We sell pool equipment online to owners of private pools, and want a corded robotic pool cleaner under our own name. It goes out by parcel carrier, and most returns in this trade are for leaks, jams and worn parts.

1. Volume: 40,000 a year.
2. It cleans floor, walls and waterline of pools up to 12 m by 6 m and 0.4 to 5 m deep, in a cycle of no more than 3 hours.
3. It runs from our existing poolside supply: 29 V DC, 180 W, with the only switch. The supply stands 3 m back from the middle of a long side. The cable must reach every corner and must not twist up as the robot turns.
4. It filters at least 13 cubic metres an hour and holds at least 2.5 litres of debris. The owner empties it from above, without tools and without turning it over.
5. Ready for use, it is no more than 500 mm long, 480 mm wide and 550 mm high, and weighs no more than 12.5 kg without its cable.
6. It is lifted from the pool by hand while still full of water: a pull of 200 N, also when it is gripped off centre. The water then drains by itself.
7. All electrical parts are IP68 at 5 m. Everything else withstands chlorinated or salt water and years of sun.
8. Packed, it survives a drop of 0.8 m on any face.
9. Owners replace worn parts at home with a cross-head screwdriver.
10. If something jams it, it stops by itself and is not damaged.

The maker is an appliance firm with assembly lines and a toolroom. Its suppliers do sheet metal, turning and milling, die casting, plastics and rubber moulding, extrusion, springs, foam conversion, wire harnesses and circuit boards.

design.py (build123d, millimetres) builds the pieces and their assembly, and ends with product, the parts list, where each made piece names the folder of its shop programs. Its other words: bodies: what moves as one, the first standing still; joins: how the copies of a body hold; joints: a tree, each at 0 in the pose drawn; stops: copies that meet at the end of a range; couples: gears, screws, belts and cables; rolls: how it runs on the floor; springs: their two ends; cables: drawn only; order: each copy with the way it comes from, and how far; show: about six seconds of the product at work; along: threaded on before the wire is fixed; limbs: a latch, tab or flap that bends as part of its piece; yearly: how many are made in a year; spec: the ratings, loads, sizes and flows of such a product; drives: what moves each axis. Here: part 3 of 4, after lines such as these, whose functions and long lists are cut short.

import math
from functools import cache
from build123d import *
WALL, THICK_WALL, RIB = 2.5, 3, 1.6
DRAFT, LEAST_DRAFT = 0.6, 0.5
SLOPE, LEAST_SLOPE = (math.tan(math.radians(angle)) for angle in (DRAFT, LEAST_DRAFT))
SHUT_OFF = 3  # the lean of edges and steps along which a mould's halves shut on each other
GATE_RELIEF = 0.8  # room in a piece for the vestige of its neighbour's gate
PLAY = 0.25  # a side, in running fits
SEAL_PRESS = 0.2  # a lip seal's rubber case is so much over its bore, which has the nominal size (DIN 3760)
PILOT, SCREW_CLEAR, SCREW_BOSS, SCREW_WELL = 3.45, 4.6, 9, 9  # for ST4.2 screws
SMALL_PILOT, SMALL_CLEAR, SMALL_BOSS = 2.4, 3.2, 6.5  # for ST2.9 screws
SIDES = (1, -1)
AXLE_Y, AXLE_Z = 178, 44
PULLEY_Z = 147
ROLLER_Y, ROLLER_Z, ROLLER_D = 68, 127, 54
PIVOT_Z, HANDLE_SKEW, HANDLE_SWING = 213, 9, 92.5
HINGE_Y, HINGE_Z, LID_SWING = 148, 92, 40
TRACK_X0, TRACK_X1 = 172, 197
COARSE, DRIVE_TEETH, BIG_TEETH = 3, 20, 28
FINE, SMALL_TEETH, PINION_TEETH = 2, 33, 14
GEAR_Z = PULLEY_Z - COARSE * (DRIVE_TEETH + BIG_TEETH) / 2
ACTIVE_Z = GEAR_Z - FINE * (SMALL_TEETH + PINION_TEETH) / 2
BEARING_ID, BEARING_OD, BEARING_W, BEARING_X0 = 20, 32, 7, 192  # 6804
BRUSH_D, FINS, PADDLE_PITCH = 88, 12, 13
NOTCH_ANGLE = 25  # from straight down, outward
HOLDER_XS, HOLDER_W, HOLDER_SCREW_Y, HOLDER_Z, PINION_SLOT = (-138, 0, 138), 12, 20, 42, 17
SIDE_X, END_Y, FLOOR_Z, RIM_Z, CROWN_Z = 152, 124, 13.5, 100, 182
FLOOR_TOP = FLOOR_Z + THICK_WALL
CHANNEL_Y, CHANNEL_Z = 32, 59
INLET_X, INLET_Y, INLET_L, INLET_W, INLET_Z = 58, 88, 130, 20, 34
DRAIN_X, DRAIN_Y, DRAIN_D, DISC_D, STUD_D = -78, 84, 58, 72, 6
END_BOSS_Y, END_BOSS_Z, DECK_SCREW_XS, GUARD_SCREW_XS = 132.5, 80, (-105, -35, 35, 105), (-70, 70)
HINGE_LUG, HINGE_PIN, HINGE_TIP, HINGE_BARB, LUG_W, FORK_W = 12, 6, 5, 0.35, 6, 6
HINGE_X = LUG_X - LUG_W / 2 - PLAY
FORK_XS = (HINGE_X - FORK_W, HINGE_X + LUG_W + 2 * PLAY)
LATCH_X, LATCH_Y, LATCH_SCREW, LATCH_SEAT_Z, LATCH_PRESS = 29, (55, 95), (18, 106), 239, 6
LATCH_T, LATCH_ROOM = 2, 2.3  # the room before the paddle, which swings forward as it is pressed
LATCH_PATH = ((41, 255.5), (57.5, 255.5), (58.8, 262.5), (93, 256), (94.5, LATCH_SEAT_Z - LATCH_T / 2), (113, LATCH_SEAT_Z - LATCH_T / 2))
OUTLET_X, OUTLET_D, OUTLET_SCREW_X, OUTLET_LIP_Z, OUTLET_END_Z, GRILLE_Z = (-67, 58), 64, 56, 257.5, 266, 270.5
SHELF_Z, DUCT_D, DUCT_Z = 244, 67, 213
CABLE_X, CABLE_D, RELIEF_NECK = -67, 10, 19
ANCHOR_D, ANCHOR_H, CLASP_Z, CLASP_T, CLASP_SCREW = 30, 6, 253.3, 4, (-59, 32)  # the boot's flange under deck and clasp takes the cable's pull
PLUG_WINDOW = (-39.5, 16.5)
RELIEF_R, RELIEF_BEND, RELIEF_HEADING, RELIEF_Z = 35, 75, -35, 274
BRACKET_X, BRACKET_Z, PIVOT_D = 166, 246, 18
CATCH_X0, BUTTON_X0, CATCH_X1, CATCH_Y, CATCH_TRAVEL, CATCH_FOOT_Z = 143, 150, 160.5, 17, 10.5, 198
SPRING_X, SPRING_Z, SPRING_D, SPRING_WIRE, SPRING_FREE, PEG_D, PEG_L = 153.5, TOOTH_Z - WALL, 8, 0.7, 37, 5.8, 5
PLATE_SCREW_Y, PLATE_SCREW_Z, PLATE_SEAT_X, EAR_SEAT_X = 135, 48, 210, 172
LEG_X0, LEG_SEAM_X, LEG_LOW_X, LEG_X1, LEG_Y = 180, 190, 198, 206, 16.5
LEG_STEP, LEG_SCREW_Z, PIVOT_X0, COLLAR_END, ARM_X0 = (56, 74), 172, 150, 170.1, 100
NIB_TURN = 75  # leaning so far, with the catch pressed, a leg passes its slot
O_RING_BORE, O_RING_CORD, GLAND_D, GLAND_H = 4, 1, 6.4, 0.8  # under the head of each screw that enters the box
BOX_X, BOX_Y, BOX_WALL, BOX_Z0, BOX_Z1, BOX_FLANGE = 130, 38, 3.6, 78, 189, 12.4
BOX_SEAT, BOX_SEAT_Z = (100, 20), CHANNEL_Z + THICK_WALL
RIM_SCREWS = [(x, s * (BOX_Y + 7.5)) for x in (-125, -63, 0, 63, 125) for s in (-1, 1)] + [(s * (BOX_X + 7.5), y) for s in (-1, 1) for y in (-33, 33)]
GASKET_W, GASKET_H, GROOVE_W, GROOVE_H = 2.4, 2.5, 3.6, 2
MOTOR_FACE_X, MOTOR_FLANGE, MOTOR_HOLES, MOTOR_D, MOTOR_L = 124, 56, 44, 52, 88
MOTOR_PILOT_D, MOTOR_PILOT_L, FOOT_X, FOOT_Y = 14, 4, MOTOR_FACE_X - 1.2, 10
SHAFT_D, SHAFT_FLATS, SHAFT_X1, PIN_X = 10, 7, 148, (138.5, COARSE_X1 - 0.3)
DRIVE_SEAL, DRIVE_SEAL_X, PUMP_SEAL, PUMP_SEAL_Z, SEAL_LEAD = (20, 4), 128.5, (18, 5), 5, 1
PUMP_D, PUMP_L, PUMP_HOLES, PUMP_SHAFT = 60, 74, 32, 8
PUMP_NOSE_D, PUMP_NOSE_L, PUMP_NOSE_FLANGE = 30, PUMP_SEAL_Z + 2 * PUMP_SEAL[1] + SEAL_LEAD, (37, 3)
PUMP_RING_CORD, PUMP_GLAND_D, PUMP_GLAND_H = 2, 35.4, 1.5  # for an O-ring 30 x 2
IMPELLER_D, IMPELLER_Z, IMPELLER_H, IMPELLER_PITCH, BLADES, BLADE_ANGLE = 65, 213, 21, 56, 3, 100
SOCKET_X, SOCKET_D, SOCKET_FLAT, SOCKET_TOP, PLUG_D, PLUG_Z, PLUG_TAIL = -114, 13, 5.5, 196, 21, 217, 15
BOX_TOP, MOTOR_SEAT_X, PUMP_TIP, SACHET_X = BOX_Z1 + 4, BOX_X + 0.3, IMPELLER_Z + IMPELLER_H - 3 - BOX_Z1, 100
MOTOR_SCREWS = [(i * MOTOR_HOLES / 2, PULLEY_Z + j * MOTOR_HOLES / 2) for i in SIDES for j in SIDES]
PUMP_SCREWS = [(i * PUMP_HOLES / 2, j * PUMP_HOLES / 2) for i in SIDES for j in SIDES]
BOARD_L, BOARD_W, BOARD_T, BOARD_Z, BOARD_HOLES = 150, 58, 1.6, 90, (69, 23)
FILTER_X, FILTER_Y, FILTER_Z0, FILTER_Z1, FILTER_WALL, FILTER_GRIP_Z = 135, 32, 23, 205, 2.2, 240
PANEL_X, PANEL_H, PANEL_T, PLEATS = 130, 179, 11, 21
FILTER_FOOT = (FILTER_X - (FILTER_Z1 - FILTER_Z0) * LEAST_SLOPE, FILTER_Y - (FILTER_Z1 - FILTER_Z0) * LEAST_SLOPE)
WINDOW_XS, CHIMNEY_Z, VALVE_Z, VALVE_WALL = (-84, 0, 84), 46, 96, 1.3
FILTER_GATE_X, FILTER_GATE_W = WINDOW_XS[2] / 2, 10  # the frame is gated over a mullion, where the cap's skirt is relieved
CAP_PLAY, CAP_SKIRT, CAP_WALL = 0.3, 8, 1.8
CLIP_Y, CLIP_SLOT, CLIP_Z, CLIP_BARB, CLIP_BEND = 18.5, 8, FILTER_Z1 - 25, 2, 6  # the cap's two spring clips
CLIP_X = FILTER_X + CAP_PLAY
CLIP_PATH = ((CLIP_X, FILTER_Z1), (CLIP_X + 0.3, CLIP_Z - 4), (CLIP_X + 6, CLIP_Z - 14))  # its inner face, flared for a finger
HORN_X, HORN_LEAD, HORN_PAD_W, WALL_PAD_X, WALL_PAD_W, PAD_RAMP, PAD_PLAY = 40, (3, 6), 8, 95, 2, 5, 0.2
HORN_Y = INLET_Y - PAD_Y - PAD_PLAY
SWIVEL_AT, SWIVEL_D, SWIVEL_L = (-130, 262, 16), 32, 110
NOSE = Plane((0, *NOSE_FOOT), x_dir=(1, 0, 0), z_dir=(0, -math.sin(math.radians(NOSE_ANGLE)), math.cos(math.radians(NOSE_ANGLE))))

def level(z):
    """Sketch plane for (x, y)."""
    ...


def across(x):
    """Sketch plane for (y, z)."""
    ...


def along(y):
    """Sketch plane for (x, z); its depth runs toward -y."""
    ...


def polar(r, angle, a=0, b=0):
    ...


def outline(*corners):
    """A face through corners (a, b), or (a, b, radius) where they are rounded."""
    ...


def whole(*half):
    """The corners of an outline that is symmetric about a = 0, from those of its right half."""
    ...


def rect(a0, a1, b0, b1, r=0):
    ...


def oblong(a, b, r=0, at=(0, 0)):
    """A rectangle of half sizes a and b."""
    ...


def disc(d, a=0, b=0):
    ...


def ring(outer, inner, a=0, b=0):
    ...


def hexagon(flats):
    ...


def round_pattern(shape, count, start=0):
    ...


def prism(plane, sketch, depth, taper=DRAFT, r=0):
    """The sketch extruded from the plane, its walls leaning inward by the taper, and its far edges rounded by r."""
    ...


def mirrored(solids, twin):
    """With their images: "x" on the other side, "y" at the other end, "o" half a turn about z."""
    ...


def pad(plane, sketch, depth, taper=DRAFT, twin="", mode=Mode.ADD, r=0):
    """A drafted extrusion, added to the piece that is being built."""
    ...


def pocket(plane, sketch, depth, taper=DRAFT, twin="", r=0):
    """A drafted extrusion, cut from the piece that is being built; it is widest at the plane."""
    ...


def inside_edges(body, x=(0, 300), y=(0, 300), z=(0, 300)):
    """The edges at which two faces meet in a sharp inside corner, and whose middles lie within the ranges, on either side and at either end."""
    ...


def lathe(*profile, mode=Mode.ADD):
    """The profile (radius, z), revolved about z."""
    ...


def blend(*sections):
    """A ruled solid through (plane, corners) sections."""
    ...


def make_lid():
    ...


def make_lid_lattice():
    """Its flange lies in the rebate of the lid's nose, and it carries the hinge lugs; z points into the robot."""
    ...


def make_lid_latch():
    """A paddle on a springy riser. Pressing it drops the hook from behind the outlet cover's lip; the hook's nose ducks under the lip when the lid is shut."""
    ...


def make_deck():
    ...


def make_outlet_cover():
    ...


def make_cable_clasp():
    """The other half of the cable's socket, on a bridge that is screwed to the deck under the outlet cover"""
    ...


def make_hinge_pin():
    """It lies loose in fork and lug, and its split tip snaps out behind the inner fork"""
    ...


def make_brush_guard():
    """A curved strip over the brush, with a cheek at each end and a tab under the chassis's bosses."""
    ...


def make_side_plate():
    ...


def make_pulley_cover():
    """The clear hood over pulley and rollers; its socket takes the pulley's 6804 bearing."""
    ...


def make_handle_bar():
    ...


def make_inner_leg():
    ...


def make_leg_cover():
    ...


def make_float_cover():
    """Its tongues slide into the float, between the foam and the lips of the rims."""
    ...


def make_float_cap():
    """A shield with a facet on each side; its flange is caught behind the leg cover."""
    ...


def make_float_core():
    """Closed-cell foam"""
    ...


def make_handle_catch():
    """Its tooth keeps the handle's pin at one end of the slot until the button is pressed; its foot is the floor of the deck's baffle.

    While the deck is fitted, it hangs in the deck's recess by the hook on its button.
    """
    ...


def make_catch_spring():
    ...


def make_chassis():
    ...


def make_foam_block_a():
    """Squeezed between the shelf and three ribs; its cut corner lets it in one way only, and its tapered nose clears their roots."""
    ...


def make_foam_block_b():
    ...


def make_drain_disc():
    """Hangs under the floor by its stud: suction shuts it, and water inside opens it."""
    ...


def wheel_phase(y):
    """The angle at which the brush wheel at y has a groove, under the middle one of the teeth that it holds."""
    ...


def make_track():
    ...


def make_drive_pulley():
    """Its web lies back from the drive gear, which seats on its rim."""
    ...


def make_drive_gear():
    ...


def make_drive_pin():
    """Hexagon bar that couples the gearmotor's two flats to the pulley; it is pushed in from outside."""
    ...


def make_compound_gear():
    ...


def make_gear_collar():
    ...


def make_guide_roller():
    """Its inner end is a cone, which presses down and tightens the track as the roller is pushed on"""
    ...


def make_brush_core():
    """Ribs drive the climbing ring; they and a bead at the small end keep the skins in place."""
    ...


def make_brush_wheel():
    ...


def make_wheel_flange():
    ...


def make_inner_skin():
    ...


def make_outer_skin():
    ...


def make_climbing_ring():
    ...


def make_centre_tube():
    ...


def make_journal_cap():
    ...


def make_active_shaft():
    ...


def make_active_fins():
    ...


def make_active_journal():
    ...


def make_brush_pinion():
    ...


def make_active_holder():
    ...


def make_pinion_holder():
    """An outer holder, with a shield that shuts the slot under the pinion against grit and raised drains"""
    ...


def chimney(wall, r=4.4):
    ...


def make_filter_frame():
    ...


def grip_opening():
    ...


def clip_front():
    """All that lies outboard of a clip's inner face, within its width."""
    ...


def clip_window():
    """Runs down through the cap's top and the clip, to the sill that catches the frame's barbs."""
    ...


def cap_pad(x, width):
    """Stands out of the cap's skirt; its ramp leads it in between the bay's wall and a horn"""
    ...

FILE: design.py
@cache
def make_filter_cap():
    """Its skirt ties the frame's walls together, and its wedges stand the panels up. A finger under each clip frees it with about 10 N."""
    top, panel = FILTER_Z1 + FILTER_WALL, FILTER_Y - FILTER_WALL - PANEL_T - 0.1
    round_frame = lambda gap: oblong(FILTER_X + gap, FILTER_Y + gap, 4.8 + gap)
    clip = outline(*CLIP_PATH, *((x + WALL, z) for x, z in CLIP_PATH[::-1]), (CLIP_X + WALL - 0.05, top), (CLIP_X, top))
    wedge = outline(*whole((panel - 6.5, FILTER_Z1 - 24), (panel - 0.1, FILTER_Z1 - 6), (panel, FILTER_Z1)))
    grip = outline(*whole((112, FILTER_Z1 + 1), (98, FILTER_GRIP_Z, 5)))
    with BuildPart() as cap:
        pad(level(FILTER_Z1), round_frame(CAP_PLAY + CAP_WALL), FILTER_WALL)
        pad(level(FILTER_Z1), round_frame(CAP_PLAY + CAP_WALL) - round_frame(CAP_PLAY), -CAP_SKIRT)
        pocket(level(FILTER_Z1 - CAP_SKIRT), round_frame(CAP_PLAY + 1.1), 3, 20)
        pocket(level(FILTER_Z1 - CAP_SKIRT), oblong(FILTER_X + 9, CLIP_Y + 2), CAP_SKIRT)
        pocket(level(FILTER_Z1 - CAP_SKIRT), oblong(FILTER_GATE_W / 2 + 2, FILTER_Y + GATE_RELIEF + 0.2, at=(FILTER_GATE_X, 0)), CAP_SKIRT, twin="x")
        add(mirrored([cap_pad(HORN_X, HORN_PAD_W), cap_pad(WALL_PAD_X, WALL_PAD_W)], "xy"))
        add(mirrored([prism(along(30), clip, 60, 0)[0] & clip_front()], "x"))
        add(mirrored([clip_window()], "x"), mode=Mode.SUBTRACT)
        add([prism(across(x - 1), wedge, 2, 0)[0] & prism(level(FILTER_Z1), oblong(0.9, 30, at=(x, 0)), -24)[0] for x in (-105, 0, 105)])
        add(prism(along(2), grip - grip_opening(), 4, 0)[0] & prism(level(FILTER_Z1), oblong(120, 1.6), 40)[0])
    return cap.part


def panel_room():
    return prism(level(PANEL_T), rect(2 - PANEL_X, PANEL_X - 2, 2, PANEL_H - 2, 1.2), 2 - PANEL_T, r=1)


@cache
def make_panel_frame():
    """x across, y up from its foot, z inward from the filter's window."""
    corners = [(-PANEL_X + 2 * PANEL_X * k / 4, 0 if k % 2 else PANEL_H) for k in range(5)]
    braces = [outline((a[0] - 2, a[1]), (a[0] + 2, a[1]), (b[0] + 2, b[1]), (b[0] - 2, b[1])) for a, b in zip(corners, corners[1:])]
    with BuildPart() as panel:
        pad(level(0), rect(-PANEL_X, PANEL_X, 0, PANEL_H, 2), PANEL_T)
        add(panel_room(), mode=Mode.SUBTRACT)
        pocket(level(0), rect(8 - PANEL_X, PANEL_X - 8, 8, PANEL_H - 8) - braces, 2, 0)
    return panel.part


@cache
def make_inlet_valve():
    """A limp sleeve, buttoned into the filter's chimney; suction parts its lips."""
    section = lambda z, a, b, r: (level(z), [(INLET_X + i * a, j * b, r) for i, j in ((-1, -1), (1, -1), (1, 1), (-1, 1))])
    a, b, foot = INLET_L / 2 + 2.5, INLET_W / 2 + 2.5, FLOOR_TOP + VALVE_WALL
    with BuildPart() as valve:
        pad(level(FLOOR_TOP), chimney(VALVE_WALL + 2), VALVE_WALL)
        pad(level(foot), chimney(VALVE_WALL), CHIMNEY_Z - foot)
        add(blend(section(CHIMNEY_Z, a + 1.8, b + 1.8, 6.2), section(VALVE_Z, a - 1, VALVE_WALL + 0.3, 1.4)))
        add(blend(section(FLOOR_TOP, a + 0.8, b + 0.8, 5.2), section(foot, a, b, 4.4), section(CHIMNEY_Z, a - 0.3, b - 0.3, 4.1), section(VALVE_Z, a - 1 - VALVE_WALL, 0.3, 0.2)), mode=Mode.SUBTRACT)
    return valve.part


# Motor unit

def gasket_band(width):
    return oblong(BOX_X + width / 2, BOX_Y + width / 2, 8 + width / 2) - oblong(BOX_X - width / 2, BOX_Y - width / 2, 8 - width / 2)


def box_room():
    return prism(level(BOX_Z1), oblong(BOX_X - BOX_WALL, BOX_Y - BOX_WALL, 4.4), BOX_Z0 + BOX_WALL - BOX_Z1, r=BOX_WALL / 2)[0]


def motor_holes(play):
    return [disc(MOTOR_PILOT_D + play, 0, PULLEY_Z), *(disc(4.1 + play, *at) for at in MOTOR_SCREWS)]


@cache
def make_motor_plate():
    """A wedge that seats the gearmotor square on the box's drafted wall.

    Its foot stands in a pocket of the floor, which keeps it in place and the right way up until the motor is screwed on.
    """
    foot = lambda top: rect(-FOOT_Y, FOOT_Y, BOX_Z0 + BOX_WALL, top)
    with BuildPart() as plate:
        pad(across(MOTOR_FACE_X), oblong(MOTOR_FLANGE / 2, MOTOR_FLANGE / 2, 5, (0, PULLEY_Z)) + foot(PULLEY_Z) - motor_holes(0.8), 4, 0)
        pad(across(MOTOR_FACE_X), foot(PULLEY_Z - MOTOR_FLANGE / 2 - 0.5), FOOT_X - MOTOR_FACE_X, 0)
        add(box_room(), mode=Mode.INTERSECT)
    return plate.part


@cache
def make_motor_box():
    webs = [oblong(1.1, 4.5, at=(x, y - math.copysign(4.5, y))) if abs(y) > BOX_Y else oblong(5.5, 1.1, at=(x - math.copysign(5.5, x), y)) for x, y in RIM_SCREWS]
    mouth = DRIVE_SEAL_X + 2 * DRIVE_SEAL[1] + SEAL_LEAD
    with BuildPart() as box:
        pad(level(BOX_Z1), oblong(BOX_X, BOX_Y, 8), BOX_Z0 - BOX_Z1, r=1.5 * BOX_WALL)
        pad(level(BOX_Z1), oblong(BOX_X + BOX_FLANGE, BOX_Y + BOX_FLANGE, 10), -4)
        pad(level(BOX_Z0), disc(10, *BOX_SEAT), BOX_SEAT_Z - BOX_Z0, twin="xy")
        pad(across(BOX_X - 2), disc(DRIVE_SEAL[0] + 6, 0, PULLEY_Z), mouth + 2 - BOX_X, twin="x")
        fillet(inside_edges(box.part), BOX_WALL / 2)
        pad(level(BOX_Z1 - 4), [disc(8.4, *at) + web for at, web in zip(RIM_SCREWS, webs)], -12)
        pad(across(BOX_X - 2), [disc(10, *at) for at in MOTOR_SCREWS], MOTOR_SEAT_X + 2 - BOX_X, 0, "x")
        add(box_room(), mode=Mode.SUBTRACT)
        pad(level(BOX_Z0 + BOX_WALL), disc(SMALL_BOSS, *BOARD_HOLES), BOARD_Z - BOX_Z0 - BOX_WALL, twin="xy")
        pad(level(BOX_Z0 + BOX_WALL), rect(FOOT_X - 2.1, BOX_X - 2, -FOOT_Y - 2.2, FOOT_Y + 2.2) - rect(FOOT_X - 0.1, BOX_X, -FOOT_Y - 0.2, FOOT_Y + 0.2), 10, twin="x")
        pocket(level(BOARD_Z), disc(SMALL_PILOT, *BOARD_HOLES), -9, LEAST_DRAFT, "xy")
        pocket(level(BOX_Z1), gasket_band(GROOVE_W), -GROOVE_H, 0)
        pocket(level(BOX_Z1), [disc(PILOT, *at) for at in RIM_SCREWS], -14, LEAST_DRAFT)
        pocket(level(BOX_SEAT_Z), disc(PILOT, *BOX_SEAT), BOX_Z0 - BOX_SEAT_Z, LEAST_DRAFT, "xy")
        pocket(across(MOTOR_FACE_X), motor_holes(0.2), 8, 0, "x")
        pocket(across(MOTOR_SEAT_X), [disc(GLAND_D, *at) for at in MOTOR_SCREWS], -GLAND_H, 0, "x")
        pocket(across(mouth), disc(DRIVE_SEAL[0], 0, PULLEY_Z), DRIVE_SEAL_X - mouth, 0, "x")
        pocket(across(mouth), disc(DRIVE_SEAL[0] + 0.7, 0, PULLEY_Z), -2 * SEAL_LEAD, 20, "x")
    return box.part


@cache
def make_box_gasket():
    with BuildPart() as gasket:
        pad(level(0), gasket_band(GASKET_W), GASKET_H, 0)
    return gasket.part


def socket_section(play=0):
    """Its flat keeps the socket from turning when the plug's nut is done up."""
    return disc(SOCKET_D + play) & rect(-SOCKET_D, SOCKET_D, -SOCKET_D, SOCKET_FLAT + play / 2)


@cache
def make_box_cover():
    rib = lambda x, half_length: oblong(1.2, half_length, at=(x, 0))
    face = lambda z: (HORN_Y - (z - FILTER_Z1) * SLOPE, z)
    (run, rise), cap_top = HORN_LEAD, FILTER_Z1 + FILTER_WALL
    horn = outline((BOX_Y - 10, BOX_Z1), face(BOX_Z1), face(cap_top), (HORN_Y - run, cap_top + rise), (HORN_Y - run - WALL, cap_top + rise), (BOX_Y - 10, BOX_TOP))
    with BuildPart() as cover:
        pad(level(BOX_Z1), oblong(BOX_X + BOX_FLANGE, BOX_Y + BOX_FLANGE, 10), BOX_TOP - BOX_Z1)
        pad(level(BOX_TOP), ring(30, 25, SOCKET_X), 4.6)
        pad(level(BOX_TOP), [rib(x, BOX_Y) for x in (-95, -67, -HORN_X, HORN_X, 67, 95, 115)], 5)
        pad(level(BOX_TOP), oblong(BOX_X - 8, 1.2, at=(0, BOX_Y - 1)), 5.4, twin="y")
        # Two ribs rise at both ends into horns, with a lead-in for the filters' caps
        flanks = prism(level(BOX_TOP), rib(HORN_X, INLET_Y), 25)[0] + prism(level(BOX_TOP), rib(HORN_X, INLET_Y), BOX_Z1 - BOX_TOP, -DRAFT)
        add(mirrored([prism(across(HORN_X - 2), horn, 4, 0)[0] & flanks], "xy"))
        holes = [disc(PUMP_NOSE_D + 0.3), socket_section(0.2).translate((SOCKET_X, 0)), *(disc(SCREW_CLEAR, *at) for at in RIM_SCREWS), *(disc(4.3, *at) for at in PUMP_SCREWS)]
        pocket(level(BOX_Z1), holes, BOX_TOP - BOX_Z1, 0)
        pocket(level(BOX_Z1), disc(PUMP_GLAND_D), PUMP_GLAND_H, 0)
        pocket(level(BOX_TOP), [disc(GLAND_D, *at) for at in PUMP_SCREWS], -GLAND_H, 0)
    return cover.part


def pump_section(play=0):
    return disc(PUMP_SHAFT + play) & rect(-PUMP_SHAFT, PUMP_SHAFT / 2 - 1 + play / 2, -PUMP_SHAFT, PUMP_SHAFT)


def blade_sweep(section, further=0):
    """The section (radius, z), screwed through a blade's angle."""
    rise = Edge.make_helix(IMPELLER_PITCH, IMPELLER_PITCH * (BLADE_ANGLE + further) / 360, IMPELLER_D / 4, center=(0, 0, IMPELLER_Z + 2), lefthand=True)
    return Solid.sweep(along(0) * section, Wire([rise]), is_frenet=True)


def blade_heel(r0, r1):
    """Slopes down from a blade's upper end to the hub's foot."""
    height = 3 + IMPELLER_PITCH * BLADE_ANGLE / 360
    return prism(level(IMPELLER_Z + height), rect(r0, r1, 0.1, 0.5), -height, -SHUT_OFF)[0].rotate(Axis.Z, -BLADE_ANGLE)


@cache
def make_impeller():
    with BuildPart() as impeller:
        pad(level(IMPELLER_Z), disc(15.6), IMPELLER_H, LEAST_DRAFT)
        root = (blade_sweep(rect(6.5, 10, IMPELLER_Z - 18, IMPELLER_Z + 3)) + blade_heel(7.2, 9)) & prism(level(IMPELLER_Z), disc(15.7), IMPELLER_H, -DRAFT)[0]
        add(round_pattern(blade_sweep(rect(6, IMPELLER_D / 2, IMPELLER_Z + 2, IMPELLER_Z + 4.2)), BLADES) + round_pattern(root, BLADES))
        pocket(level(IMPELLER_Z), pump_section(0.36), IMPELLER_H - 3, LEAST_DRAFT)
        pocket(level(IMPELLER_Z + IMPELLER_H), disc(4.3), -3, 0)
    return impeller.part


@cache
def make_control_board():
    with BuildPart() as board:
        pad(level(0), oblong(BOARD_L / 2, BOARD_W / 2), BOARD_T, 0)
        pocket(level(0), disc(SMALL_CLEAR, *BOARD_HOLES), BOARD_T, 0, "xy")
    return board.part


# Bought parts

@cache
def make_gearmotor_case():
    """Planetary gearbox with a square flange, motor, and Hall sensor cap; z = 0 is the flange's face."""
    pilot = MOTOR_PILOT_D / 2
    with BuildPart() as case:
        pad(level(0), oblong(MOTOR_FLANGE / 2, MOTOR_FLANGE / 2, 5), -9, 0)
        lathe((0, MOTOR_PILOT_L), (pilot - 0.5, MOTOR_PILOT_L), (pilot, MOTOR_PILOT_L - 0.5), (pilot, 0), (24, 0), (24, -34), (MOTOR_D / 2, -34),
              (MOTOR_D / 2, 6 - MOTOR_L), (19, 6 - MOTOR_L), (18, -MOTOR_L), (0, -MOTOR_L))
        pocket(level(0), [disc(4, y, z - PULLEY_Z) for y, z in MOTOR_SCREWS], -9, 0)
        pocket(level(MOTOR_PILOT_L), disc(SHAFT_D + 0.06), -20 - MOTOR_PILOT_L, 0)
    return case.part


def shaft_flat(r, start, end):
    """What is milled off for a flat at r, with its ramp."""
    return outline((r, start), polar(6, -60, r, start), (r + 3, end), (r, end))


@cache
def make_gearmotor_shaft():
    r, tip = SHAFT_D / 2, SHAFT_X1 - MOTOR_FACE_X
    with BuildPart() as shaft:
        lathe((0, -19.9), (r, -19.9), (r, tip - 1.5), (r - 0.8, tip), (0, tip))
        pocket(across(-r), shaft_flat(SHAFT_FLATS / 2, PIN_X[0] - MOTOR_FACE_X, tip), SHAFT_D, 0, "y")
    return shaft.part


@cache
def make_pump_stator():
    with BuildPart() as stator:
        lathe((0, 0), (PUMP_D / 2, 0, 2), (PUMP_D / 2, 4 - PUMP_L, 3), (11, 4 - PUMP_L), (10, -PUMP_L), (0, -PUMP_L))
        pocket(level(0), [disc(4, *at) for at in PUMP_SCREWS], -9, 0)
        pocket(level(0), disc(PUMP_NOSE_FLANGE[0]), -PUMP_NOSE_FLANGE[1], 0)
        pocket(level(0), disc(PUMP_SHAFT + 0.06), -60, 0)
    return stator.part


@cache
def make_pump_nose():
    """The pump motor's bearing housing. It stands through the box's cover, holds the shaft's seals, and gives the motor's heat to the pumped water."""
    r, seat, rim, foot = PUMP_NOSE_D / 2, PUMP_SEAL[0] / 2, PUMP_NOSE_FLANGE[0] / 2, -PUMP_NOSE_FLANGE[1]
    with BuildPart() as nose:
        lathe((6, foot), (rim, foot), (rim, 0), (r, 0), (r, PUMP_NOSE_L - 1.5), (r - 0.8, PUMP_NOSE_L), (seat + 0.35, PUMP_NOSE_L), (seat, PUMP_NOSE_L - SEAL_LEAD),
              (seat, PUMP_SEAL_Z), (6, PUMP_SEAL_Z))
    return nose.part


@cache
def make_pump_rotor():
    r = PUMP_SHAFT / 2
    with BuildPart() as rotor:
        lathe((0, -59.9), (r, -59.9), (r, PUMP_TIP - 1.2), (r - 0.7, PUMP_TIP), (0, PUMP_TIP))
        pocket(along(r), shaft_flat(r - 1, IMPELLER_Z - 0.5 - BOX_Z1, PUMP_TIP), PUMP_SHAFT, 0)
        pocket(level(PUMP_TIP), disc(4), -12, 0)
    return rotor.part


@cache
def lip_seal(shaft, bore, width):
    case = (bore + SEAL_PRESS) / 2
    with BuildPart() as seal:
        lathe((shaft / 2 + 0.8, 0), (case - 0.3, 0), (case, 0.7), (case, width), (case - 1.4, width), (case - 1.4, 1.4), (shaft / 2 + 2, 1.4), (shaft / 2 + 2, width - 1),
              (shaft / 2 + 0.5, width - 1), (shaft / 2 - 0.15, width - 2))
    return seal.part


@cache
def bearing_ring(outer, inner):
    with BuildPart() as race:
        pad(level(0), ring(outer, inner), BEARING_W, 0)
    return race.part


@cache
def pan_screw(d, length, head, height, point):
    """Cross-recessed pan head; the face that bears is z = 0."""
    tip = ((0.1 * d, -length), (d / 2, point - length)) if point > 1 else ((d / 2 - point, -length), (d / 2, point - length))
    with BuildPart() as screw:
        lathe((0, -length), *tip, (d / 2, 0), (head / 2, 0), (head / 2, height, 0.45 * height), (0, height))
        pocket(level(height), round_pattern(oblong(0.28 * head, 0.06 * head), 4)[:2], -0.6 * height, 0)
    return screw.part


@cache
def o_ring(bore, cord):
    with BuildPart() as seal:
        revolve(Plane.XZ * disc(cord, (bore + cord) / 2), Axis.Z)
    return seal.part


@cache
def make_cable_socket():
    with BuildPart() as socket:
        lathe((0, BOX_TOP), (10, BOX_TOP), (10, SOCKET_TOP), (7.5, SOCKET_TOP), (7.5, SOCKET_TOP + 8), (0, SOCKET_TOP + 8))
        pad(level(BOX_TOP), socket_section(), BOX_Z1 - 7 - BOX_TOP, 0)
    return socket.part


@cache
def make_socket_nut():
    with BuildPart() as nut:
        pad(level(BOX_Z1), hexagon(17) - disc(SOCKET_D), -4, 0)
    return nut.part


@cache
def make_cable_plug():
    face = SOCKET_TOP + 8
    with BuildPart() as plug:
        lathe((0, face), (7.3, face), (7.3, face + 2), (6, face + 2), (6, face + 5), (8, face + 5), (8, PLUG_Z + 8, 3), (0, PLUG_Z + 8))
        pad(across(0), disc(CABLE_D + 4, 0, PLUG_Z), PLUG_TAIL, 2)
    return plug.part


@cache
def make_plug_nut():
    """The fluted coupling nut turns on the plug's collar, so that the cable stays still."""
    foot, collar = SOCKET_TOP + 0.5, SOCKET_TOP + 10
    with BuildPart() as nut:
        lathe((7.5, foot), (PLUG_D / 2, foot), (PLUG_D / 2, collar + 2.5, 1), (6.1, collar + 2.5), (6.1, collar), (7.5, collar))
        pocket(level(foot), round_pattern(disc(3, PLUG_D / 2 + 0.7), 12), 13, 0)
    return nut.part


def relief_plane(angle):
    """Square to the cable, so many degrees along the strain relief's bend."""
    y, z = polar(RELIEF_R, 180 - angle, RELIEF_R, RELIEF_Z + 3)
    return Plane((0, y, z), x_dir=(1, 0, 0), z_dir=(0, math.sin(math.radians(angle)), math.cos(math.radians(angle))))


@cache
def make_strain_relief():
    """A ribbed rubber boot, moulded onto the cable and bent by its weight; a square flange under its neck anchors and keys it."""
    bend, ribs = Axis((0, RELIEF_R, RELIEF_Z + 3), (-1, 0, 0)), 7
    neck, foot = RELIEF_NECK / 2 + 0.2, CLASP_Z - ANCHOR_H
    with BuildPart() as boot:
        lathe((0, foot), (neck, foot), (neck, RELIEF_Z), (17, RELIEF_Z), (16, RELIEF_Z + 3, 1.5), (0, RELIEF_Z + 3))
        pad(level(foot), oblong(ANCHOR_D / 2, PLUG_WINDOW[1] - 0.15, 4).rotate(Axis.Z, -RELIEF_HEADING), ANCHOR_H, 0)
        revolve(relief_plane(0) * disc(CABLE_D + 4), bend, RELIEF_BEND)
        for k in range(ribs):
            revolve(relief_plane(RELIEF_BEND * k / ribs) * disc(24 - k), bend, 0.65 * RELIEF_BEND / ribs)
        revolve(relief_plane(0) * disc(CABLE_D), bend, RELIEF_BEND, mode=Mode.SUBTRACT)
        pocket(level(RELIEF_Z + 3), disc(CABLE_D), foot - RELIEF_Z - 3, 0)
    return boot.part


@cache
def make_swivel_body():
    r = SWIVEL_D / 2
    with BuildPart() as body:
        lathe((0, 0), (8, 0), (9, 8), (r, 12, 3), (r, SWIVEL_L - 24, 2), (8.05, SWIVEL_L - 24), (8.05, SWIVEL_L - 54), (0, SWIVEL_L - 54))
    return body.part


@cache
def make_swivel_spindle():
    with BuildPart() as spindle:
        lathe((0, SWIVEL_L - 53.9), (8, SWIVEL_L - 53.9), (8, SWIVEL_L - 23.8), (12, SWIVEL_L - 23.8), (12, SWIVEL_L - 10, 2), (8, SWIVEL_L), (0, SWIVEL_L))
    return spindle.part


@cache
def make_supply_plug():
    with BuildPart() as plug:
        lathe((0, 0), (7, 0), (9, 24), (SWIVEL_D / 2 - 2, 26, 1), (SWIVEL_D / 2 - 2, 48, 1), (10, 48), (10, 58), (0, 58))
    return plug.part


@cache
def make_pleat_pack():
    x0, step = 2.15 - PANEL_X, (PANEL_X - 2.15) / PLEATS
    folds = [(x0 + k * step, 2 + (PANEL_T - 3.2) * (k % 2)) for k in range(2 * PLEATS + 1)]
    with BuildPart() as pleats:
        pad(along(PANEL_H - 2.15), outline(*folds, *((x, z + 0.9) for x, z in folds[::-1])), PANEL_H - 4.3, 0)
        add(panel_room(), mode=Mode.INTERSECT)
    return pleats.part


@cache
def make_desiccant():
    with BuildPart() as sachet:
        pad(level(0), oblong(17, 24, 4), 8, 0)
        fillet(sachet.edges().group_by(Axis.Z)[-1], 3)
    return sachet.part


# Places

def on_side(side):
    return Rot(0, 0, 90 - 90 * side)


def on_axis(side, y, z, turn=0, x=0):
    """Lays a piece's z along an axis across the robot; y counts as on the right side."""
    return on_side(side) * Pos(x, y, z) * Plane.YZ.location * Rot(0, 0, turn)


UPSIDE_DOWN = Rot(180, 0, 0)
HANDLE = Pos(0, 0, PIVOT_Z) * Rot(0, 0, HANDLE_SKEW)
CORNERS = [(side, end) for side in SIDES for end in SIDES]
WHEELS = [on_axis(side, end * AXLE_Y, AXLE_Z, wheel_phase(end * AXLE_Y)) for side, end in CORNERS]
SKINS = [on_axis(side, end * AXLE_Y, AXLE_Z, 180 / FINS) for side, end in CORNERS]
PULLEYS = [on_axis(side, 0, PULLEY_Z, 90) for side in SIDES]
GEAR_PHASE = 180 / BIG_TEETH  # a gap under the drive gear's lowest tooth
ACTIVES = [on_axis(side, 0, ACTIVE_Z, 90 + (4 * 360 - GEAR_PHASE * SMALL_TEETH) / PINION_TEETH) for side in SIDES]
FILTERS = [on_side(end) * Pos(0, INLET_Y, 0) for end in SIDES]
PANELS = [place * on_side(face) * Pos(0, FILTER_FOOT[1] - FILTER_WALL, FILTER_Z0 + FILTER_WALL + 0.1) * Rot(90 - LEAST_DRAFT, 0, 0) for place in FILTERS for face in SIDES]
MOTOR_SEATS = [on_axis(side, y, z, x=MOTOR_SEAT_X) for side in SIDES for y, z in MOTOR_SCREWS] + [Pos(*at, BOX_TOP) for at in PUMP_SCREWS]
RELIEF = Pos(CABLE_X, 0, 0) * Rot(0, 0, RELIEF_HEADING)
SWIVEL = Pos(*SWIVEL_AT) * Rot(0, -90, 0)
SUPPLY_PLUG = Pos(SWIVEL_AT[0] - SWIVEL_L - 30, SWIVEL_AT[1], SWIVEL_D / 2 - 2) * Rot(0, -90, 0)

if __name__ == "__main__":
    screw, small_screw, machine_screw = pan_screw(4.2, 16, 8, 3.4, 3.4), pan_screw(2.9, 9.5, 5.5, 2.4, 2.3), pan_screw(4, 12, 8, 3.1, 0.5)
    assembly = Compound(children=[
        Location() * make_chassis(),  # Chassis-1
        Location() * make_deck(),  # Deck-1
        Location() * make_outlet_cover(),  # Outlet cover-1
        *[on_side(end) * make_lid() for end in SIDES],  # Lid
        *[on_side(end) * NOSE.location * make_lid_lattice() for end in SIDES],  # Lid lattice
        *[on_side(end) * make_lid_latch() for end in SIDES],  # Lid latch
        *[on_axis(side * end, side * HINGE_Y, HINGE_Z, x=FORK_XS[1] + FORK_W + PLAY / 2) * UPSIDE_DOWN * make_hinge_pin() for end, side in CORNERS],  # Hinge pin
        *[on_side(end) * make_brush_guard() for end in SIDES],  # Brush guard
        *[on_side(side) * make_side_plate() for side in SIDES],  # Side plate
        *[on_side(side) * make_pulley_cover() for side in SIDES],  # Pulley cover
        *[on_side(side) * make_track() for side in SIDES],  # Track
        *[place * make_drive_pulley() for place in PULLEYS],  # Drive pulley
        *[place * make_drive_gear() for place in PULLEYS],  # Drive gear
        *[place * make_drive_pin() for place in PULLEYS],  # Drive pin
        *[place * Pos(0, 0, BEARING_X0) * bearing_ring(23.8, BEARING_ID) for place in PULLEYS],  # Bearing inner ring
        *[place * Pos(0, 0, BEARING_X0) * bearing_ring(BEARING_OD, 23.9) for place in PULLEYS],  # Bearing outer ring
        *[on_axis(side, end * ROLLER_Y, ROLLER_Z) * make_guide_roller() for side, end in CORNERS],  # Guide roller
        *[on_axis(side, 0, GEAR_Z, 90 + GEAR_PHASE) * make_compound_gear() for side in SIDES],  # Compound gear
        *[on_axis(side, 0, GEAR_Z) * make_gear_collar() for side in SIDES],  # Gear collar
        *[on_side(side) * make_foam_block_a() for side in SIDES],  # Foam block A
        *[on_side(side) * make_foam_block_b() for side in SIDES],  # Foam block B
        *[place * make_brush_wheel() for place in WHEELS],  # Brush wheel
        *[place * make_wheel_flange() for place in WHEELS],  # Wheel flange
        *[place * make_brush_core() for place in WHEELS],  # Brush core
        *[place * make_inner_skin() for place in SKINS],  # Inner skin
        *[place * make_outer_skin() for place in SKINS],  # Outer skin
        *[place * make_climbing_ring() for place in WHEELS],  # Climbing ring
        *[on_axis(1, end * AXLE_Y, AXLE_Z) * make_centre_tube() for end in SIDES],  # Centre tube
        *[on_axis(side, end * AXLE_Y, AXLE_Z) * make_journal_cap() for side, end in CORNERS],  # Journal cap
        *[place * make_active_shaft() for place in ACTIVES],  # Active shaft
        *[place * make_active_fins() for place in ACTIVES],  # Active fins
        *[place * make_active_journal() for place in ACTIVES],  # Active journal
        *[place * make_brush_pinion() for place in ACTIVES],  # Brush pinion
        Location() * make_active_holder(),  # Active holder-1
        *[on_side(side) * Pos(HOLDER_XS[2], 0, 0) * make_pinion_holder() for side in SIDES],  # Pinion holder
        *[on_side(end) * Pos(DRAIN_X, DRAIN_Y, FLOOR_Z) * make_drain_disc() for end in SIDES],  # Drain disc
        *[place * make_filter_frame() for place in FILTERS],  # Filter frame
        *[place * make_filter_cap() for place in FILTERS],  # Filter cap
        *[place * make_inlet_valve() for place in FILTERS],  # Inlet valve
        *[place * make_panel_frame() for place in PANELS],  # Panel frame
        *[place * make_pleat_pack() for place in PANELS],  # Pleat pack
        Location() * make_motor_box(),  # Motor box-1
        Location() * make_box_cover(),  # Box cover-1
        Pos(0, 0, BOX_Z1 - GROOVE_H) * make_box_gasket(),  # Box gasket-1
        Pos(0, 0, BOARD_Z) * make_control_board(),  # Control board-1
        Pos(SACHET_X, 0, BOX_Z0 + BOX_WALL) * make_desiccant(),  # Desiccant-1
        *[on_side(side) * make_motor_plate() for side in SIDES],  # Motor plate
        *[place * Pos(0, 0, MOTOR_FACE_X) * make_gearmotor_case() for place in PULLEYS],  # Gearmotor case
        *[place * Pos(0, 0, MOTOR_FACE_X) * make_gearmotor_shaft() for place in PULLEYS],  # Gearmotor shaft
        *[place * Pos(0, 0, DRIVE_SEAL_X + k * DRIVE_SEAL[1]) * lip_seal(SHAFT_D, *DRIVE_SEAL) for place in PULLEYS for k in (0, 1)],  # Drive seal
        Pos(0, 0, BOX_Z1) * make_pump_stator(),  # Pump stator-1
        Pos(0, 0, BOX_Z1) * make_pump_rotor(),  # Pump rotor-1
        Pos(0, 0, BOX_Z1) * make_pump_nose(),  # Pump nose-1
        Pos(0, 0, BOX_Z1 + PUMP_GLAND_H / 2) * o_ring(PUMP_NOSE_D, PUMP_RING_CORD),  # Nose seal-1
        *[Pos(0, 0, BOX_Z1 + PUMP_SEAL_Z + k * PUMP_SEAL[1]) * lip_seal(PUMP_SHAFT, *PUMP_SEAL) for k in (0, 1)],  # Pump seal
        Location() * make_impeller(),  # Impeller-1
        Pos(SOCKET_X, 0, 0) * make_cable_socket(),  # Cable socket-1
        Pos(SOCKET_X, 0, 0) * make_socket_nut(),  # Socket nut-1
        Pos(SOCKET_X, 0, 0) * make_cable_plug(),  # Cable plug-1
        Pos(SOCKET_X, 0, 0) * make_plug_nut(),  # Plug nut-1
        RELIEF * make_strain_relief(),  # Strain relief-1
        Location() * make_cable_clasp(),  # Cable clasp-1
        SWIVEL * make_swivel_body(),  # Swivel body-1
        SWIVEL * make_swivel_spindle(),  # Swivel spindle-1
        SUPPLY_PLUG * make_supply_plug(),  # Supply plug-1
        HANDLE * make_handle_bar(),  # Handle bar-1
        *[HANDLE * on_side(side) * make_inner_leg() for side in SIDES],  # Inner leg
        *[HANDLE * on_side(side) * make_leg_cover() for side in SIDES],  # Leg cover
        *[HANDLE * on_side(side) * make_float_cover() for side in SIDES],  # Float cover
        *[HANDLE * on_side(side) * make_float_cap() for side in SIDES],  # Float cap
        *[HANDLE * on_side(side) * make_float_core() for side in SIDES],  # Float core
        *[on_side(side) * make_handle_catch() for side in SIDES],  # Handle catch
        *[Pos(side * SPRING_X, 0, CROWN_Z) * make_catch_spring() for side in SIDES],  # Catch spring
        *[on_axis(side, end * y, z, x=x) * screw for side, end in CORNERS for x, y, z in ((PLATE_SEAT_X, PLATE_SCREW_Y, PLATE_SCREW_Z), (EAR_SEAT_X, ROLLER_Y, ROLLER_Z))],  # Plate screw
        *[Pos(x, end * END_BOSS_Y, RIM_Z + THICK_WALL) * screw for end in SIDES for x in DECK_SCREW_XS],  # Deck screw
        Pos(OUTLET_SCREW_X, 0, SHELF_Z + THICK_WALL) * screw,  # Outlet screw-1
        *[Pos(CLASP_SCREW[0], end * CLASP_SCREW[1], CLASP_Z + CLASP_T) * screw for end in SIDES],  # Clasp screw
        *[Pos(x, end * END_BOSS_Y, END_BOSS_Z - WALL) * UPSIDE_DOWN * screw for end in SIDES for x in GUARD_SCREW_XS],  # Guard screw
        *[Pos(x, end * HOLDER_SCREW_Y, HOLDER_Z) * UPSIDE_DOWN * screw for x in HOLDER_XS for end in SIDES],  # Holder screw
        *[Pos(side * BOX_SEAT[0], end * BOX_SEAT[1], CHANNEL_Z) * UPSIDE_DOWN * screw for side, end in CORNERS],  # Seat screw
        *[Pos(*at, BOX_TOP) * screw for at in RIM_SCREWS],  # Rim screw
        *[HANDLE * on_axis(side, 0, z, x=LEG_SEAM_X + WALL) * screw for side in SIDES for z in (0, LEG_SCREW_Z)],  # Handle screw
        *[on_side(end) * Pos(side * LATCH_SCREW[0], LATCH_SCREW[1], LATCH_SEAT_Z - LATCH_T) * UPSIDE_DOWN * small_screw for end, side in CORNERS],  # Latch screw
        *[Pos(side * BOARD_HOLES[0], end * BOARD_HOLES[1], BOARD_Z + BOARD_T) * small_screw for side, end in CORNERS],  # Board screw
        *[place * Pos(0, 0, -GLAND_H / 2) * o_ring(O_RING_BORE, O_RING_CORD) for place in MOTOR_SEATS],  # Screw seal
        *[place * machine_screw for place in MOTOR_SEATS],  # Motor screw

        Pos(0, 0, IMPELLER_Z + IMPELLER_H) * machine_screw,  # Impeller screw-1
    ])


def copies(name, *numbers):
    return [f"{name}-{n}" for n in numbers]


def first(name, count):
    return copies(name, *range(1, count + 1))


def made(material, finish, *names, **more):
    return {name: {"folder": name.lower().replace(" ", "_"), "material": material, "finish": finish, **more} for name in names}


def point(place, *at):
    return [round(v, 3) for v in (place * Pos(*at)).position]


def put(what, way, travel, **more):
    return {"put": what if isinstance(what, list) else [what], "from": list(way), "travel": travel, **more}


def start(what):
    return {"put": what if isinstance(what, list) else [what]}


def group(name, *steps):
    return {"group": name, "steps": list(steps)}


def tapped(d, pitch, a, b, male=False):
    return {"male": male, "d": d, "pitch": pitch, "from": list(a), "to": list(b)}


GREY, BLUE, WHITE, CREAM, PALE, BLACK = "#a3b6bf plastic", "#2f7fe0 plastic", "#f4f4f2 plastic", "#efe9d6 plastic", "#cfd1d3 plastic", "#1d1e20 plastic"
UP, DOWN = (0, 0, 1), (0, 0, -1)
HANDLE_AXIS = (*polar(1, HANDLE_SKEW), 0)
SIDE_NAMES, END_NAMES = ("right", "left"), ("rear", "front")
CORNER_NAMES = [f"{SIDE_NAMES[side < 0]} {END_NAMES[side * end < 0]}" for side, end in CORNERS]
GEARMOTOR = "geared DC motor 24 V 30 W, 40:1, 80 rpm, 2.5 N m, with Hall sensor"
PUMP_MOTOR = "pump motor 24 V DC 75 W, 2800 rpm, 0.25 N m"
SWIVEL_NAME = "cable swivel, 2-pole sealed slip ring 30 V 8 A"
SOCKET_NAME = "panel socket 2-pole IP68 30 V 13 A, with its seal"
PLUG_NAME = "angled cable plug 2-pole IP68 30 V 13 A, overmoulded, with coupling nut"

pieces = {
    **made("ABS", CREAM, "Chassis"),
    **made("ASA", GREY, "Deck", "Outlet cover", "Side plate", "Handle bar", "Inner leg", "Leg cover"),
    **made("ASA", BLUE, "Lid", "Lid lattice", "Float cover", "Float cap"),
    **made("PC", "clear", "Brush guard", "Pulley cover"),
    **made("acetal (POM)", WHITE, "Lid latch", "Handle catch", "Drive pulley", "Drive gear", "Guide roller", "Gear collar", "Brush wheel", "Wheel flange",
           "Journal cap", "Active journal", "Brush pinion", "Active holder", "Pinion holder", "Cable clasp", "Hinge pin"),
    **made("acetal (POM)", CREAM, "Compound gear"),
    **made("TPU", PALE, "Track"),
    **made("TPE", PALE, "Inner skin", "Outer skin"),
    **made("PP", WHITE, "Brush core", "Filter frame", "Filter cap"),
    **made("ABS", BLACK, "Panel frame"),
    **made("foam", "white foam", "Foam block A", "Foam block B", "Float core"),
    **made("foam", "white foam", "Climbing ring"),  # PVA sponge, which soaks and gives no lift
    **made("stainless steel 316", "stainless steel", "Centre tube", "Active shaft", "Drive pin", "Catch spring"),
    **made("silicone", "#e4e4d8 plastic", "Active fins", "Inlet valve"),
    **made("rubber EPDM", "black rubber", "Drain disc"),
    **made("rubber NBR", "black rubber", "Box gasket"),
    **made("PBT-GF30", BLACK, "Motor box", "Motor plate", "Box cover"),
    **made("PA6-GF30", CREAM, "Impeller"),
    **made("FR4", "green", "Control board"),
    "Gearmotor case": {"bought": GEARMOTOR, "finish": "zinc steel", "material": "steel", "grams": 895,
                       "threads": [tapped(4, 0.7, (y, z - PULLEY_Z, 0), (y, z - PULLEY_Z, -9)) for y, z in MOTOR_SCREWS]},
    "Gearmotor shaft": {"bought": GEARMOTOR, "finish": "stainless steel", "material": "stainless steel 316", "grams": 24},
    "Pump stator": {"bought": PUMP_MOTOR, "finish": "blackened steel", "material": "steel", "grams": 820, "threads": [tapped(4, 0.7, (*at, 0), (*at, -9)) for at in PUMP_SCREWS]},
    "Pump nose": {"bought": PUMP_MOTOR, "finish": "hard anodised aluminium", "material": "aluminium 6061-T6", "grams": 28},
    "Pump rotor": {"bought": PUMP_MOTOR, "finish": "stainless steel", "material": "stainless steel 316", "grams": 37, "threads": [tapped(4, 0.7, (0, 0, PUMP_TIP), (0, 0, PUMP_TIP - 12))]},
    "Drive seal": {"bought": "sprung lip seal 10x20x4 FKM", "finish": "black rubber", "material": "rubber FKM", "grams": 2},
    "Pump seal": {"bought": "sprung lip seal 8x18x5 FKM", "finish": "black rubber", "material": "rubber FKM", "grams": 2},
    "Bearing inner ring": {"bought": "BEARING 6804", "finish": "stainless steel", "material": "stainless steel 316"},
    "Bearing outer ring": {"bought": "BEARING 6804", "finish": BLACK, "material": "stainless steel 316"},  # with the balls and two black seals
    "Cable socket": {"bought": SOCKET_NAME, "finish": BLACK, "material": "PA6", "grams": 9,
                     "threads": [tapped(SOCKET_D, 1, (0, 0, BOX_Z1 - 7), (0, 0, BOX_TOP), True), tapped(15, 1, (0, 0, SOCKET_TOP), (0, 0, SOCKET_TOP + 8), True)]},
    "Socket nut": {"bought": "lock nut M13x1", "finish": BLACK, "material": "PA6", "grams": 1, "threads": [tapped(SOCKET_D, 1, (0, 0, BOX_Z1 - 4), (0, 0, BOX_Z1))]},
    "Cable plug": {"bought": PLUG_NAME, "finish": WHITE, "material": "PA6", "grams": 12},
    "Plug nut": {"bought": PLUG_NAME, "finish": WHITE, "material": "PA6", "grams": 2, "threads": [tapped(15, 1, (0, 0, SOCKET_TOP + 0.5), (0, 0, SOCKET_TOP + 10))]},
    "Strain relief": {"bought": "strain relief, moulded onto the 10 mm cable", "finish": "black rubber", "material": "rubber EPDM", "grams": 22},
    "Swivel body": {"bought": SWIVEL_NAME, "finish": WHITE, "material": "acetal (POM)", "grams": 70},
    "Swivel spindle": {"bought": SWIVEL_NAME, "finish": WHITE, "material": "acetal (POM)", "grams": 25},
    "Supply plug": {"bought": "supply plug 2-pole 30 V DC 8 A", "finish": BLACK, "material": "PA6", "grams": 30},
    "Pleat pack": {"bought": "pleated polyester filter medium 255 x 175 x 9", "finish": "white fabric", "material": "fabric", "grams": 35},
    "Desiccant": {"bought": "silica gel sachet 10 g", "finish": "#b98a52 paint", "material": "card", "grams": 11},
    "Nose seal": {"bought": f"ORING {PUMP_NOSE_D}x{PUMP_RING_CORD}", "finish": "black rubber", "material": "rubber FKM"},
    "Screw seal": {"bought": f"ORING {O_RING_BORE}x{O_RING_CORD}", "finish": "black rubber", "material": "rubber FKM"},
    **{f"{name} screw": {"bought": "TAPPING 4.2x16", "finish": "stainless steel"} for name in ("Plate", "Deck", "Outlet", "Clasp", "Guard", "Holder", "Seat", "Rim", "Handle")},
    **{f"{name} screw": {"bought": "TAPPING 2.9x9.5", "finish": "stainless steel"} for name in ("Latch", "Board")},
    **{f"{name} screw": {"bought": "ISO7045 M4x12", "finish": "stainless steel"} for name in ("Motor", "Impeller")},  # set with thread locker
}

bodies, joints, couples, joins, stops, drives = {"frame": ["Chassis-1"]}, [], [], [], [], []


def hinge(name, at, axis, members, **more):
    bodies[name] = members
    joints.append({"name": name, "type": "hinge", "on": "frame", "moves": name, "at": list(at), "axis": list(axis), **more})


def joined(how, n, a, *others):
    joins.extend([f"{other}-{n}", f"{a}-{n}", how] for other in others)


for n, (side, name) in enumerate(zip(SIDES, SIDE_NAMES), 1):
    own = lambda *names: [f"{piece}-{n}" for piece in names]
    hinge(f"{name} drive", (side * BEARING_X0, 0, PULLEY_Z), (1, 0, 0), own("Drive pulley", "Drive gear", "Drive pin", "Gearmotor shaft", "Bearing inner ring"))
    hinge(f"{name} gear", (side * TRACK_X0, 0, GEAR_Z), (1, 0, 0), own("Compound gear"))
    hinge(f"{name} active brush", (side * HOLDER_XS[2], 0, ACTIVE_Z), (1, 0, 0), own("Active shaft", "Active fins", "Active journal", "Brush pinion"))
    drives.append({"joint": f"{name} drive", "by": own("Gearmotor case", "Gearmotor shaft"), "rated": 2.5, "peak": 6, "speed": 480})
    couples += [{"follows": f"{name} gear", "drive": f"{name} drive", "ratio": -DRIVE_TEETH / BIG_TEETH, "between": own("Compound gear", "Drive gear")},
                {"follows": f"{name} active brush", "drive": f"{name} gear", "ratio": -SMALL_TEETH / PINION_TEETH, "between": own("Brush pinion", "Compound gear")}]
    bodies[f"{name} catch"] = own("Handle catch")
    joints.append({"name": f"{name} catch", "type": "slide", "on": "frame", "moves": f"{name} catch", "at": [side * SPRING_X, 0, BRACKET_Z], "axis": list(DOWN), "range": [0, CATCH_TRAVEL]})
    stops += [{"joint": f"{name} catch", "at": 0, "between": [f"Handle catch-{n}", "Deck-1"]}, {"joint": f"{name} catch", "at": CATCH_TRAVEL, "between": [f"Handle catch-{n}", "Chassis-1"]}]
    joined("press", n, "Drive pulley", "Drive gear", "Bearing inner ring")
    joined("press", n, "Active shaft", "Active fins", "Active journal", "Brush pinion")
    joined("press", n, "Pulley cover", "Bearing outer ring")
    joins += [[copy, "Chassis-1", "press"] for copy in own("Gear collar", "Foam block A", "Foam block B")]
    joins += [[seal, "Motor box-1", "press"] for seal in copies("Drive seal", 2 * n - 1, 2 * n)] + [[f"Pump seal-{n}", "Pump nose-1", "press"]]

for n, ((side, end), name) in enumerate(zip(CORNERS, CORNER_NAMES), 1):
    drive, k = f"{SIDE_NAMES[side < 0]} drive", 1 + (side < 0)
    hinge(f"{name} brush", (side * TRACK_X0, side * end * AXLE_Y, AXLE_Z), (1, 0, 0),
          [f"{piece}-{n}" for piece in ("Brush wheel", "Wheel flange", "Brush core", "Inner skin", "Outer skin", "Climbing ring")])
    hinge(f"{name} roller", (side * TRACK_X0, side * end * ROLLER_Y, ROLLER_Z), (1, 0, 0), [f"Guide roller-{n}"])
    couples += [{"follows": f"{name} brush", "drive": drive, "between": [f"Brush wheel-{n}", f"Drive pulley-{k}"], "belt": f"Track-{k}"},
                {"follows": f"{name} roller", "drive": drive, "between": [f"Guide roller-{n}", f"Drive pulley-{k}"], "belt": f"Track-{k}", "crossed": True}]
    joined("press", n, "Brush wheel", "Wheel flange", "Brush core")
    joined("press", n, "Brush core", "Inner skin", "Outer skin", "Climbing ring")
    joined("glue", n, "Panel frame", "Pleat pack")
    joins += [[f"Journal cap-{n}", f"Centre tube-{1 + (side * end < 0)}", "press"], [f"Journal cap-{n}", "Chassis-1", "snap"], [f"Hinge pin-{n}", "Deck-1", "snap"]]

limbs = []
for n, (end, name) in enumerate(zip(SIDES, END_NAMES), 1):
    hinge(f"{name} lid", (end * HINGE_X, end * HINGE_Y, HINGE_Z), (-end, 0, 0), [f"Lid-{n}", f"Lid lattice-{n}", f"Lid latch-{n}", *copies("Latch screw", 2 * n - 1, 2 * n)],
          range=[0, LID_SWING], after={f"{name} latch": LATCH_PRESS}, holds_by=[f"Lid latch-{n}", "Outlet cover-1"])
    limbs.append({"name": f"{name} latch", "of": f"Lid latch-{n}", "box": [[-LATCH_X, 30, 248], [LATCH_X, LATCH_PATH[3][0] - 2, 270]], "at": [0, end * (LATCH_PATH[3][0] - 2), LATCH_PATH[3][1]],
                  "axis": [end, 0, 0], "range": [0, LATCH_PRESS]})
    limbs += [{"name": f"{name} filter's {SIDE_NAMES[side * end < 0]} clip", "of": f"Filter cap-{n}", "range": [0, CLIP_BEND], "axis": [0, -side * end, 0],
               "box": [list(corner) for corner in zip(sorted((side * (CLIP_X - 0.1), side * (CLIP_X + 10))), (-CLIP_Y - 0.5, CLIP_Y + 0.5), (CLIP_PATH[-1][1] - 1, FILTER_Z1))],
               "at": [side * end * (CLIP_X + WALL / 2), end * INLET_Y, FILTER_Z1]} for side in SIDES]
    stops.append({"joint": f"{name} lid", "at": LID_SWING, "between": [f"Lid-{n}", f"Brush guard-{n}"]})
    joined("glue", n, "Lid", "Lid lattice")
    joined("snap", n, "Filter frame", "Filter cap", "Inlet valve")
    joins += [[f"Drain disc-{n}", "Chassis-1", "snap"], [f"Filter frame-{n}", "Chassis-1", "rests"]]

hinge("impeller", (0, 0, BOX_Z1), UP, ["Pump rotor-1", "Impeller-1", "Impeller screw-1"])  # anticlockwise from above, its left-handed blades lift the water
drives.append({"joint": "impeller", "by": ["Pump stator-1", "Pump rotor-1"], "rated": 0.25, "peak": 0.6, "speed": 16800})
# With both catches pressed, the handle's pins also slide along their slots, which turns it 18 degrees about z to the other diagonal; only its swing is listed
# In water its floats hold it up; in air it falls onto a lid, and pushes the loose cable aside
hinge("handle", (0, 0, PIVOT_Z), HANDLE_AXIS, ["Handle bar-1", *first("Handle screw", 4), *(c for piece in ("Inner leg", "Leg cover", "Float cover", "Float cap", "Float core") for c in first(piece, 2))],
      range=[-HANDLE_SWING, HANDLE_SWING], holds_by="posed")
stops += [{"joint": "handle", "at": -end * HANDLE_SWING, "between": [f"Inner leg-{3 - n}", f"Lid-{n}"]} for n, end in enumerate(SIDES, 1)]
hinge("swivel", point(SWIVEL, 0, 0, SWIVEL_L - 40), (1, 0, 0), ["Swivel spindle-1"])
joins += [["Desiccant-1", "Motor box-1", "glue"]]
joins.append(["Impeller screw-1", "Pump rotor-1", "glue"])  # thread locker


def brush_half(n, side):
    out, inward = (side, 0, 0), (-side, 0, 0)
    return group(f"brush half {n}", start(f"Brush core-{n}"), put(f"Climbing ring-{n}", inward, 140), put(f"Inner skin-{n}", inward, 110), put(f"Outer skin-{n}", out, 45),
                 put(f"Brush wheel-{n}", out, 30), put(f"Wheel flange-{n}", out, 20))


def brush_roller(k, end, right, left):
    return [brush_half(right, 1), brush_half(left, -1),
            group(f"roller {k}", start(f"Centre tube-{k}"), put(f"@brush half {right}", (1, 0, 0), 210), put(f"@brush half {left}", (-1, 0, 0), 210),
                  put(f"Journal cap-{right}", (1, 0, 0), 25), put(f"Journal cap-{left}", (-1, 0, 0), 25)),
            put(f"@roller {k}", (0, end * math.sin(math.radians(NOTCH_ANGLE)), -math.cos(math.radians(NOTCH_ANGLE))), 110)]


def sealed_screws(numbers, way):
    """Each O-ring is rolled onto its screw first, and goes in with it."""
    return [step for k in numbers for step in (group(f"sealed screw {k}", start(f"Motor screw-{k}"), put(f"Screw seal-{k}", [-v for v in way], 15)), put(f"@sealed screw {k}", way, 25))]


def gearmotor(n, side):
    out = (side, 0, 0)
    return [put(f"Drive seal-{2 * n - 1}", out, 15), put(f"Drive seal-{2 * n}", out, 15), put(f"Motor plate-{n}", UP, 115),
            {"put": [f"Gearmotor case-{n}", f"Gearmotor shaft-{n}"], "path": [[-side * 25, 0, 0], [0, 0, 80]]}, *sealed_screws(range(4 * n - 3, 4 * n + 1), out)]


def active_half(n, side):
    out = (side, 0, 0)
    return [group(f"active half {n}", start(f"Active shaft-{n}"), put(f"Active fins-{n}", out, 160), put(f"Active journal-{n}", (-side, 0, 0), 15),
                  put(f"Pinion holder-{n}", out, 35), put(f"Brush pinion-{n}", out, 45))]


def track_drive(n, side):
    out = (side, 0, 0)
    return [put([f"Foam block A-{n}", f"Foam block B-{n}"], out, 60), put(f"Compound gear-{n}", out, 60), put(f"Gear collar-{n}", out, 20), put(f"Drive pin-{n}", out, 50),
            group(f"pulley {n}", start(f"Drive pulley-{n}"), put(f"Drive gear-{n}", (-side, 0, 0), 30), put([f"Bearing inner ring-{n}", f"Bearing outer ring-{n}"], out, 15)),
            put(f"@pulley {n}", out, 60), {"put": [f"Track-{n}"], "in_place": "wound"},  # an endless loop, laid slack over the wheels before the rollers tighten it
            put(copies("Guide roller", 2 * n - 1, 2 * n), out, 40)]


def side_covers(n, side):
    return [put(f"Pulley cover-{n}", (side, 0, 0), 45), put(f"Side plate-{n}", (side, 0, 0), 50), put(copies("Plate screw", *range(4 * n - 3, 4 * n + 1)), (side, 0, 0), 65)]


def filter_unit(n):
    panels = [group(f"panel {k}", start(f"Panel frame-{k}"), put(f"Pleat pack-{k}", [a - b for a, b in zip(point(PANELS[k - 1], 0, 0, 1), point(PANELS[k - 1], 0, 0, 0))], 15)) for k in (2 * n - 1, 2 * n)]
    slide = lambda k: put(f"@panel {k}", [(a - b) / 100 for a, b in zip(point(PANELS[k - 1], 0, 100, 0), point(PANELS[k - 1], 0, 0, 0))], 190)
    return [*panels, group(f"filter {n}", start(f"Filter frame-{n}"), put(f"Inlet valve-{n}", DOWN, 90), slide(2 * n - 1), slide(2 * n), put(f"Filter cap-{n}", UP, 25)), put(f"@filter {n}", UP, 270)]


def lid_unit(n, end):
    lid = group(f"lid {n}", start(f"Lid-{n}"), put(f"Lid latch-{n}", DOWN, 60), put(copies("Latch screw", 2 * n - 1, 2 * n), DOWN, 20),
                put(f"Lid lattice-{n}", DOWN, 80))
    swing = {"at": [0, end * HINGE_Y, HINGE_Z], "axis": [-end, 0, 0], "angle": LID_SWING / 2}
    pins = [{"put": [f"Hinge pin-{k}"], "path": [[side * end * 23, 0, 0], [0, end * 60, -40]]} for k, side in zip((2 * n - 1, 2 * n), SIDES)]
    return [lid, put(f"@lid {n}", (0, end * 0.6, 0.8), 220, turn=swing), *pins]


def handle_leg(n, side):
    """It goes in leaning toward the middle of its slot, and is then stood up, which hooks its nib behind the wall."""
    out = [side * v for v in HANDLE_AXIS]
    return put(f"Inner leg-{n}", out, 30, turn={"at": [0, 0, PIVOT_Z], "axis": out, "angle": NIB_TURN}, aside={f"Handle catch-{n}": [0, 0, -CATCH_TRAVEL]})


def handle_end(n, side):
    out = [side * v for v in HANDLE_AXIS]
    return [put(f"Float cover-{n}", out, 130), put(f"Float core-{n}", out, 130), put(f"Float cap-{n}", out, 15), put(f"Leg cover-{n}", out, 30), put(copies("Handle screw", 2 * n - 1, 2 * n), out, 35)]
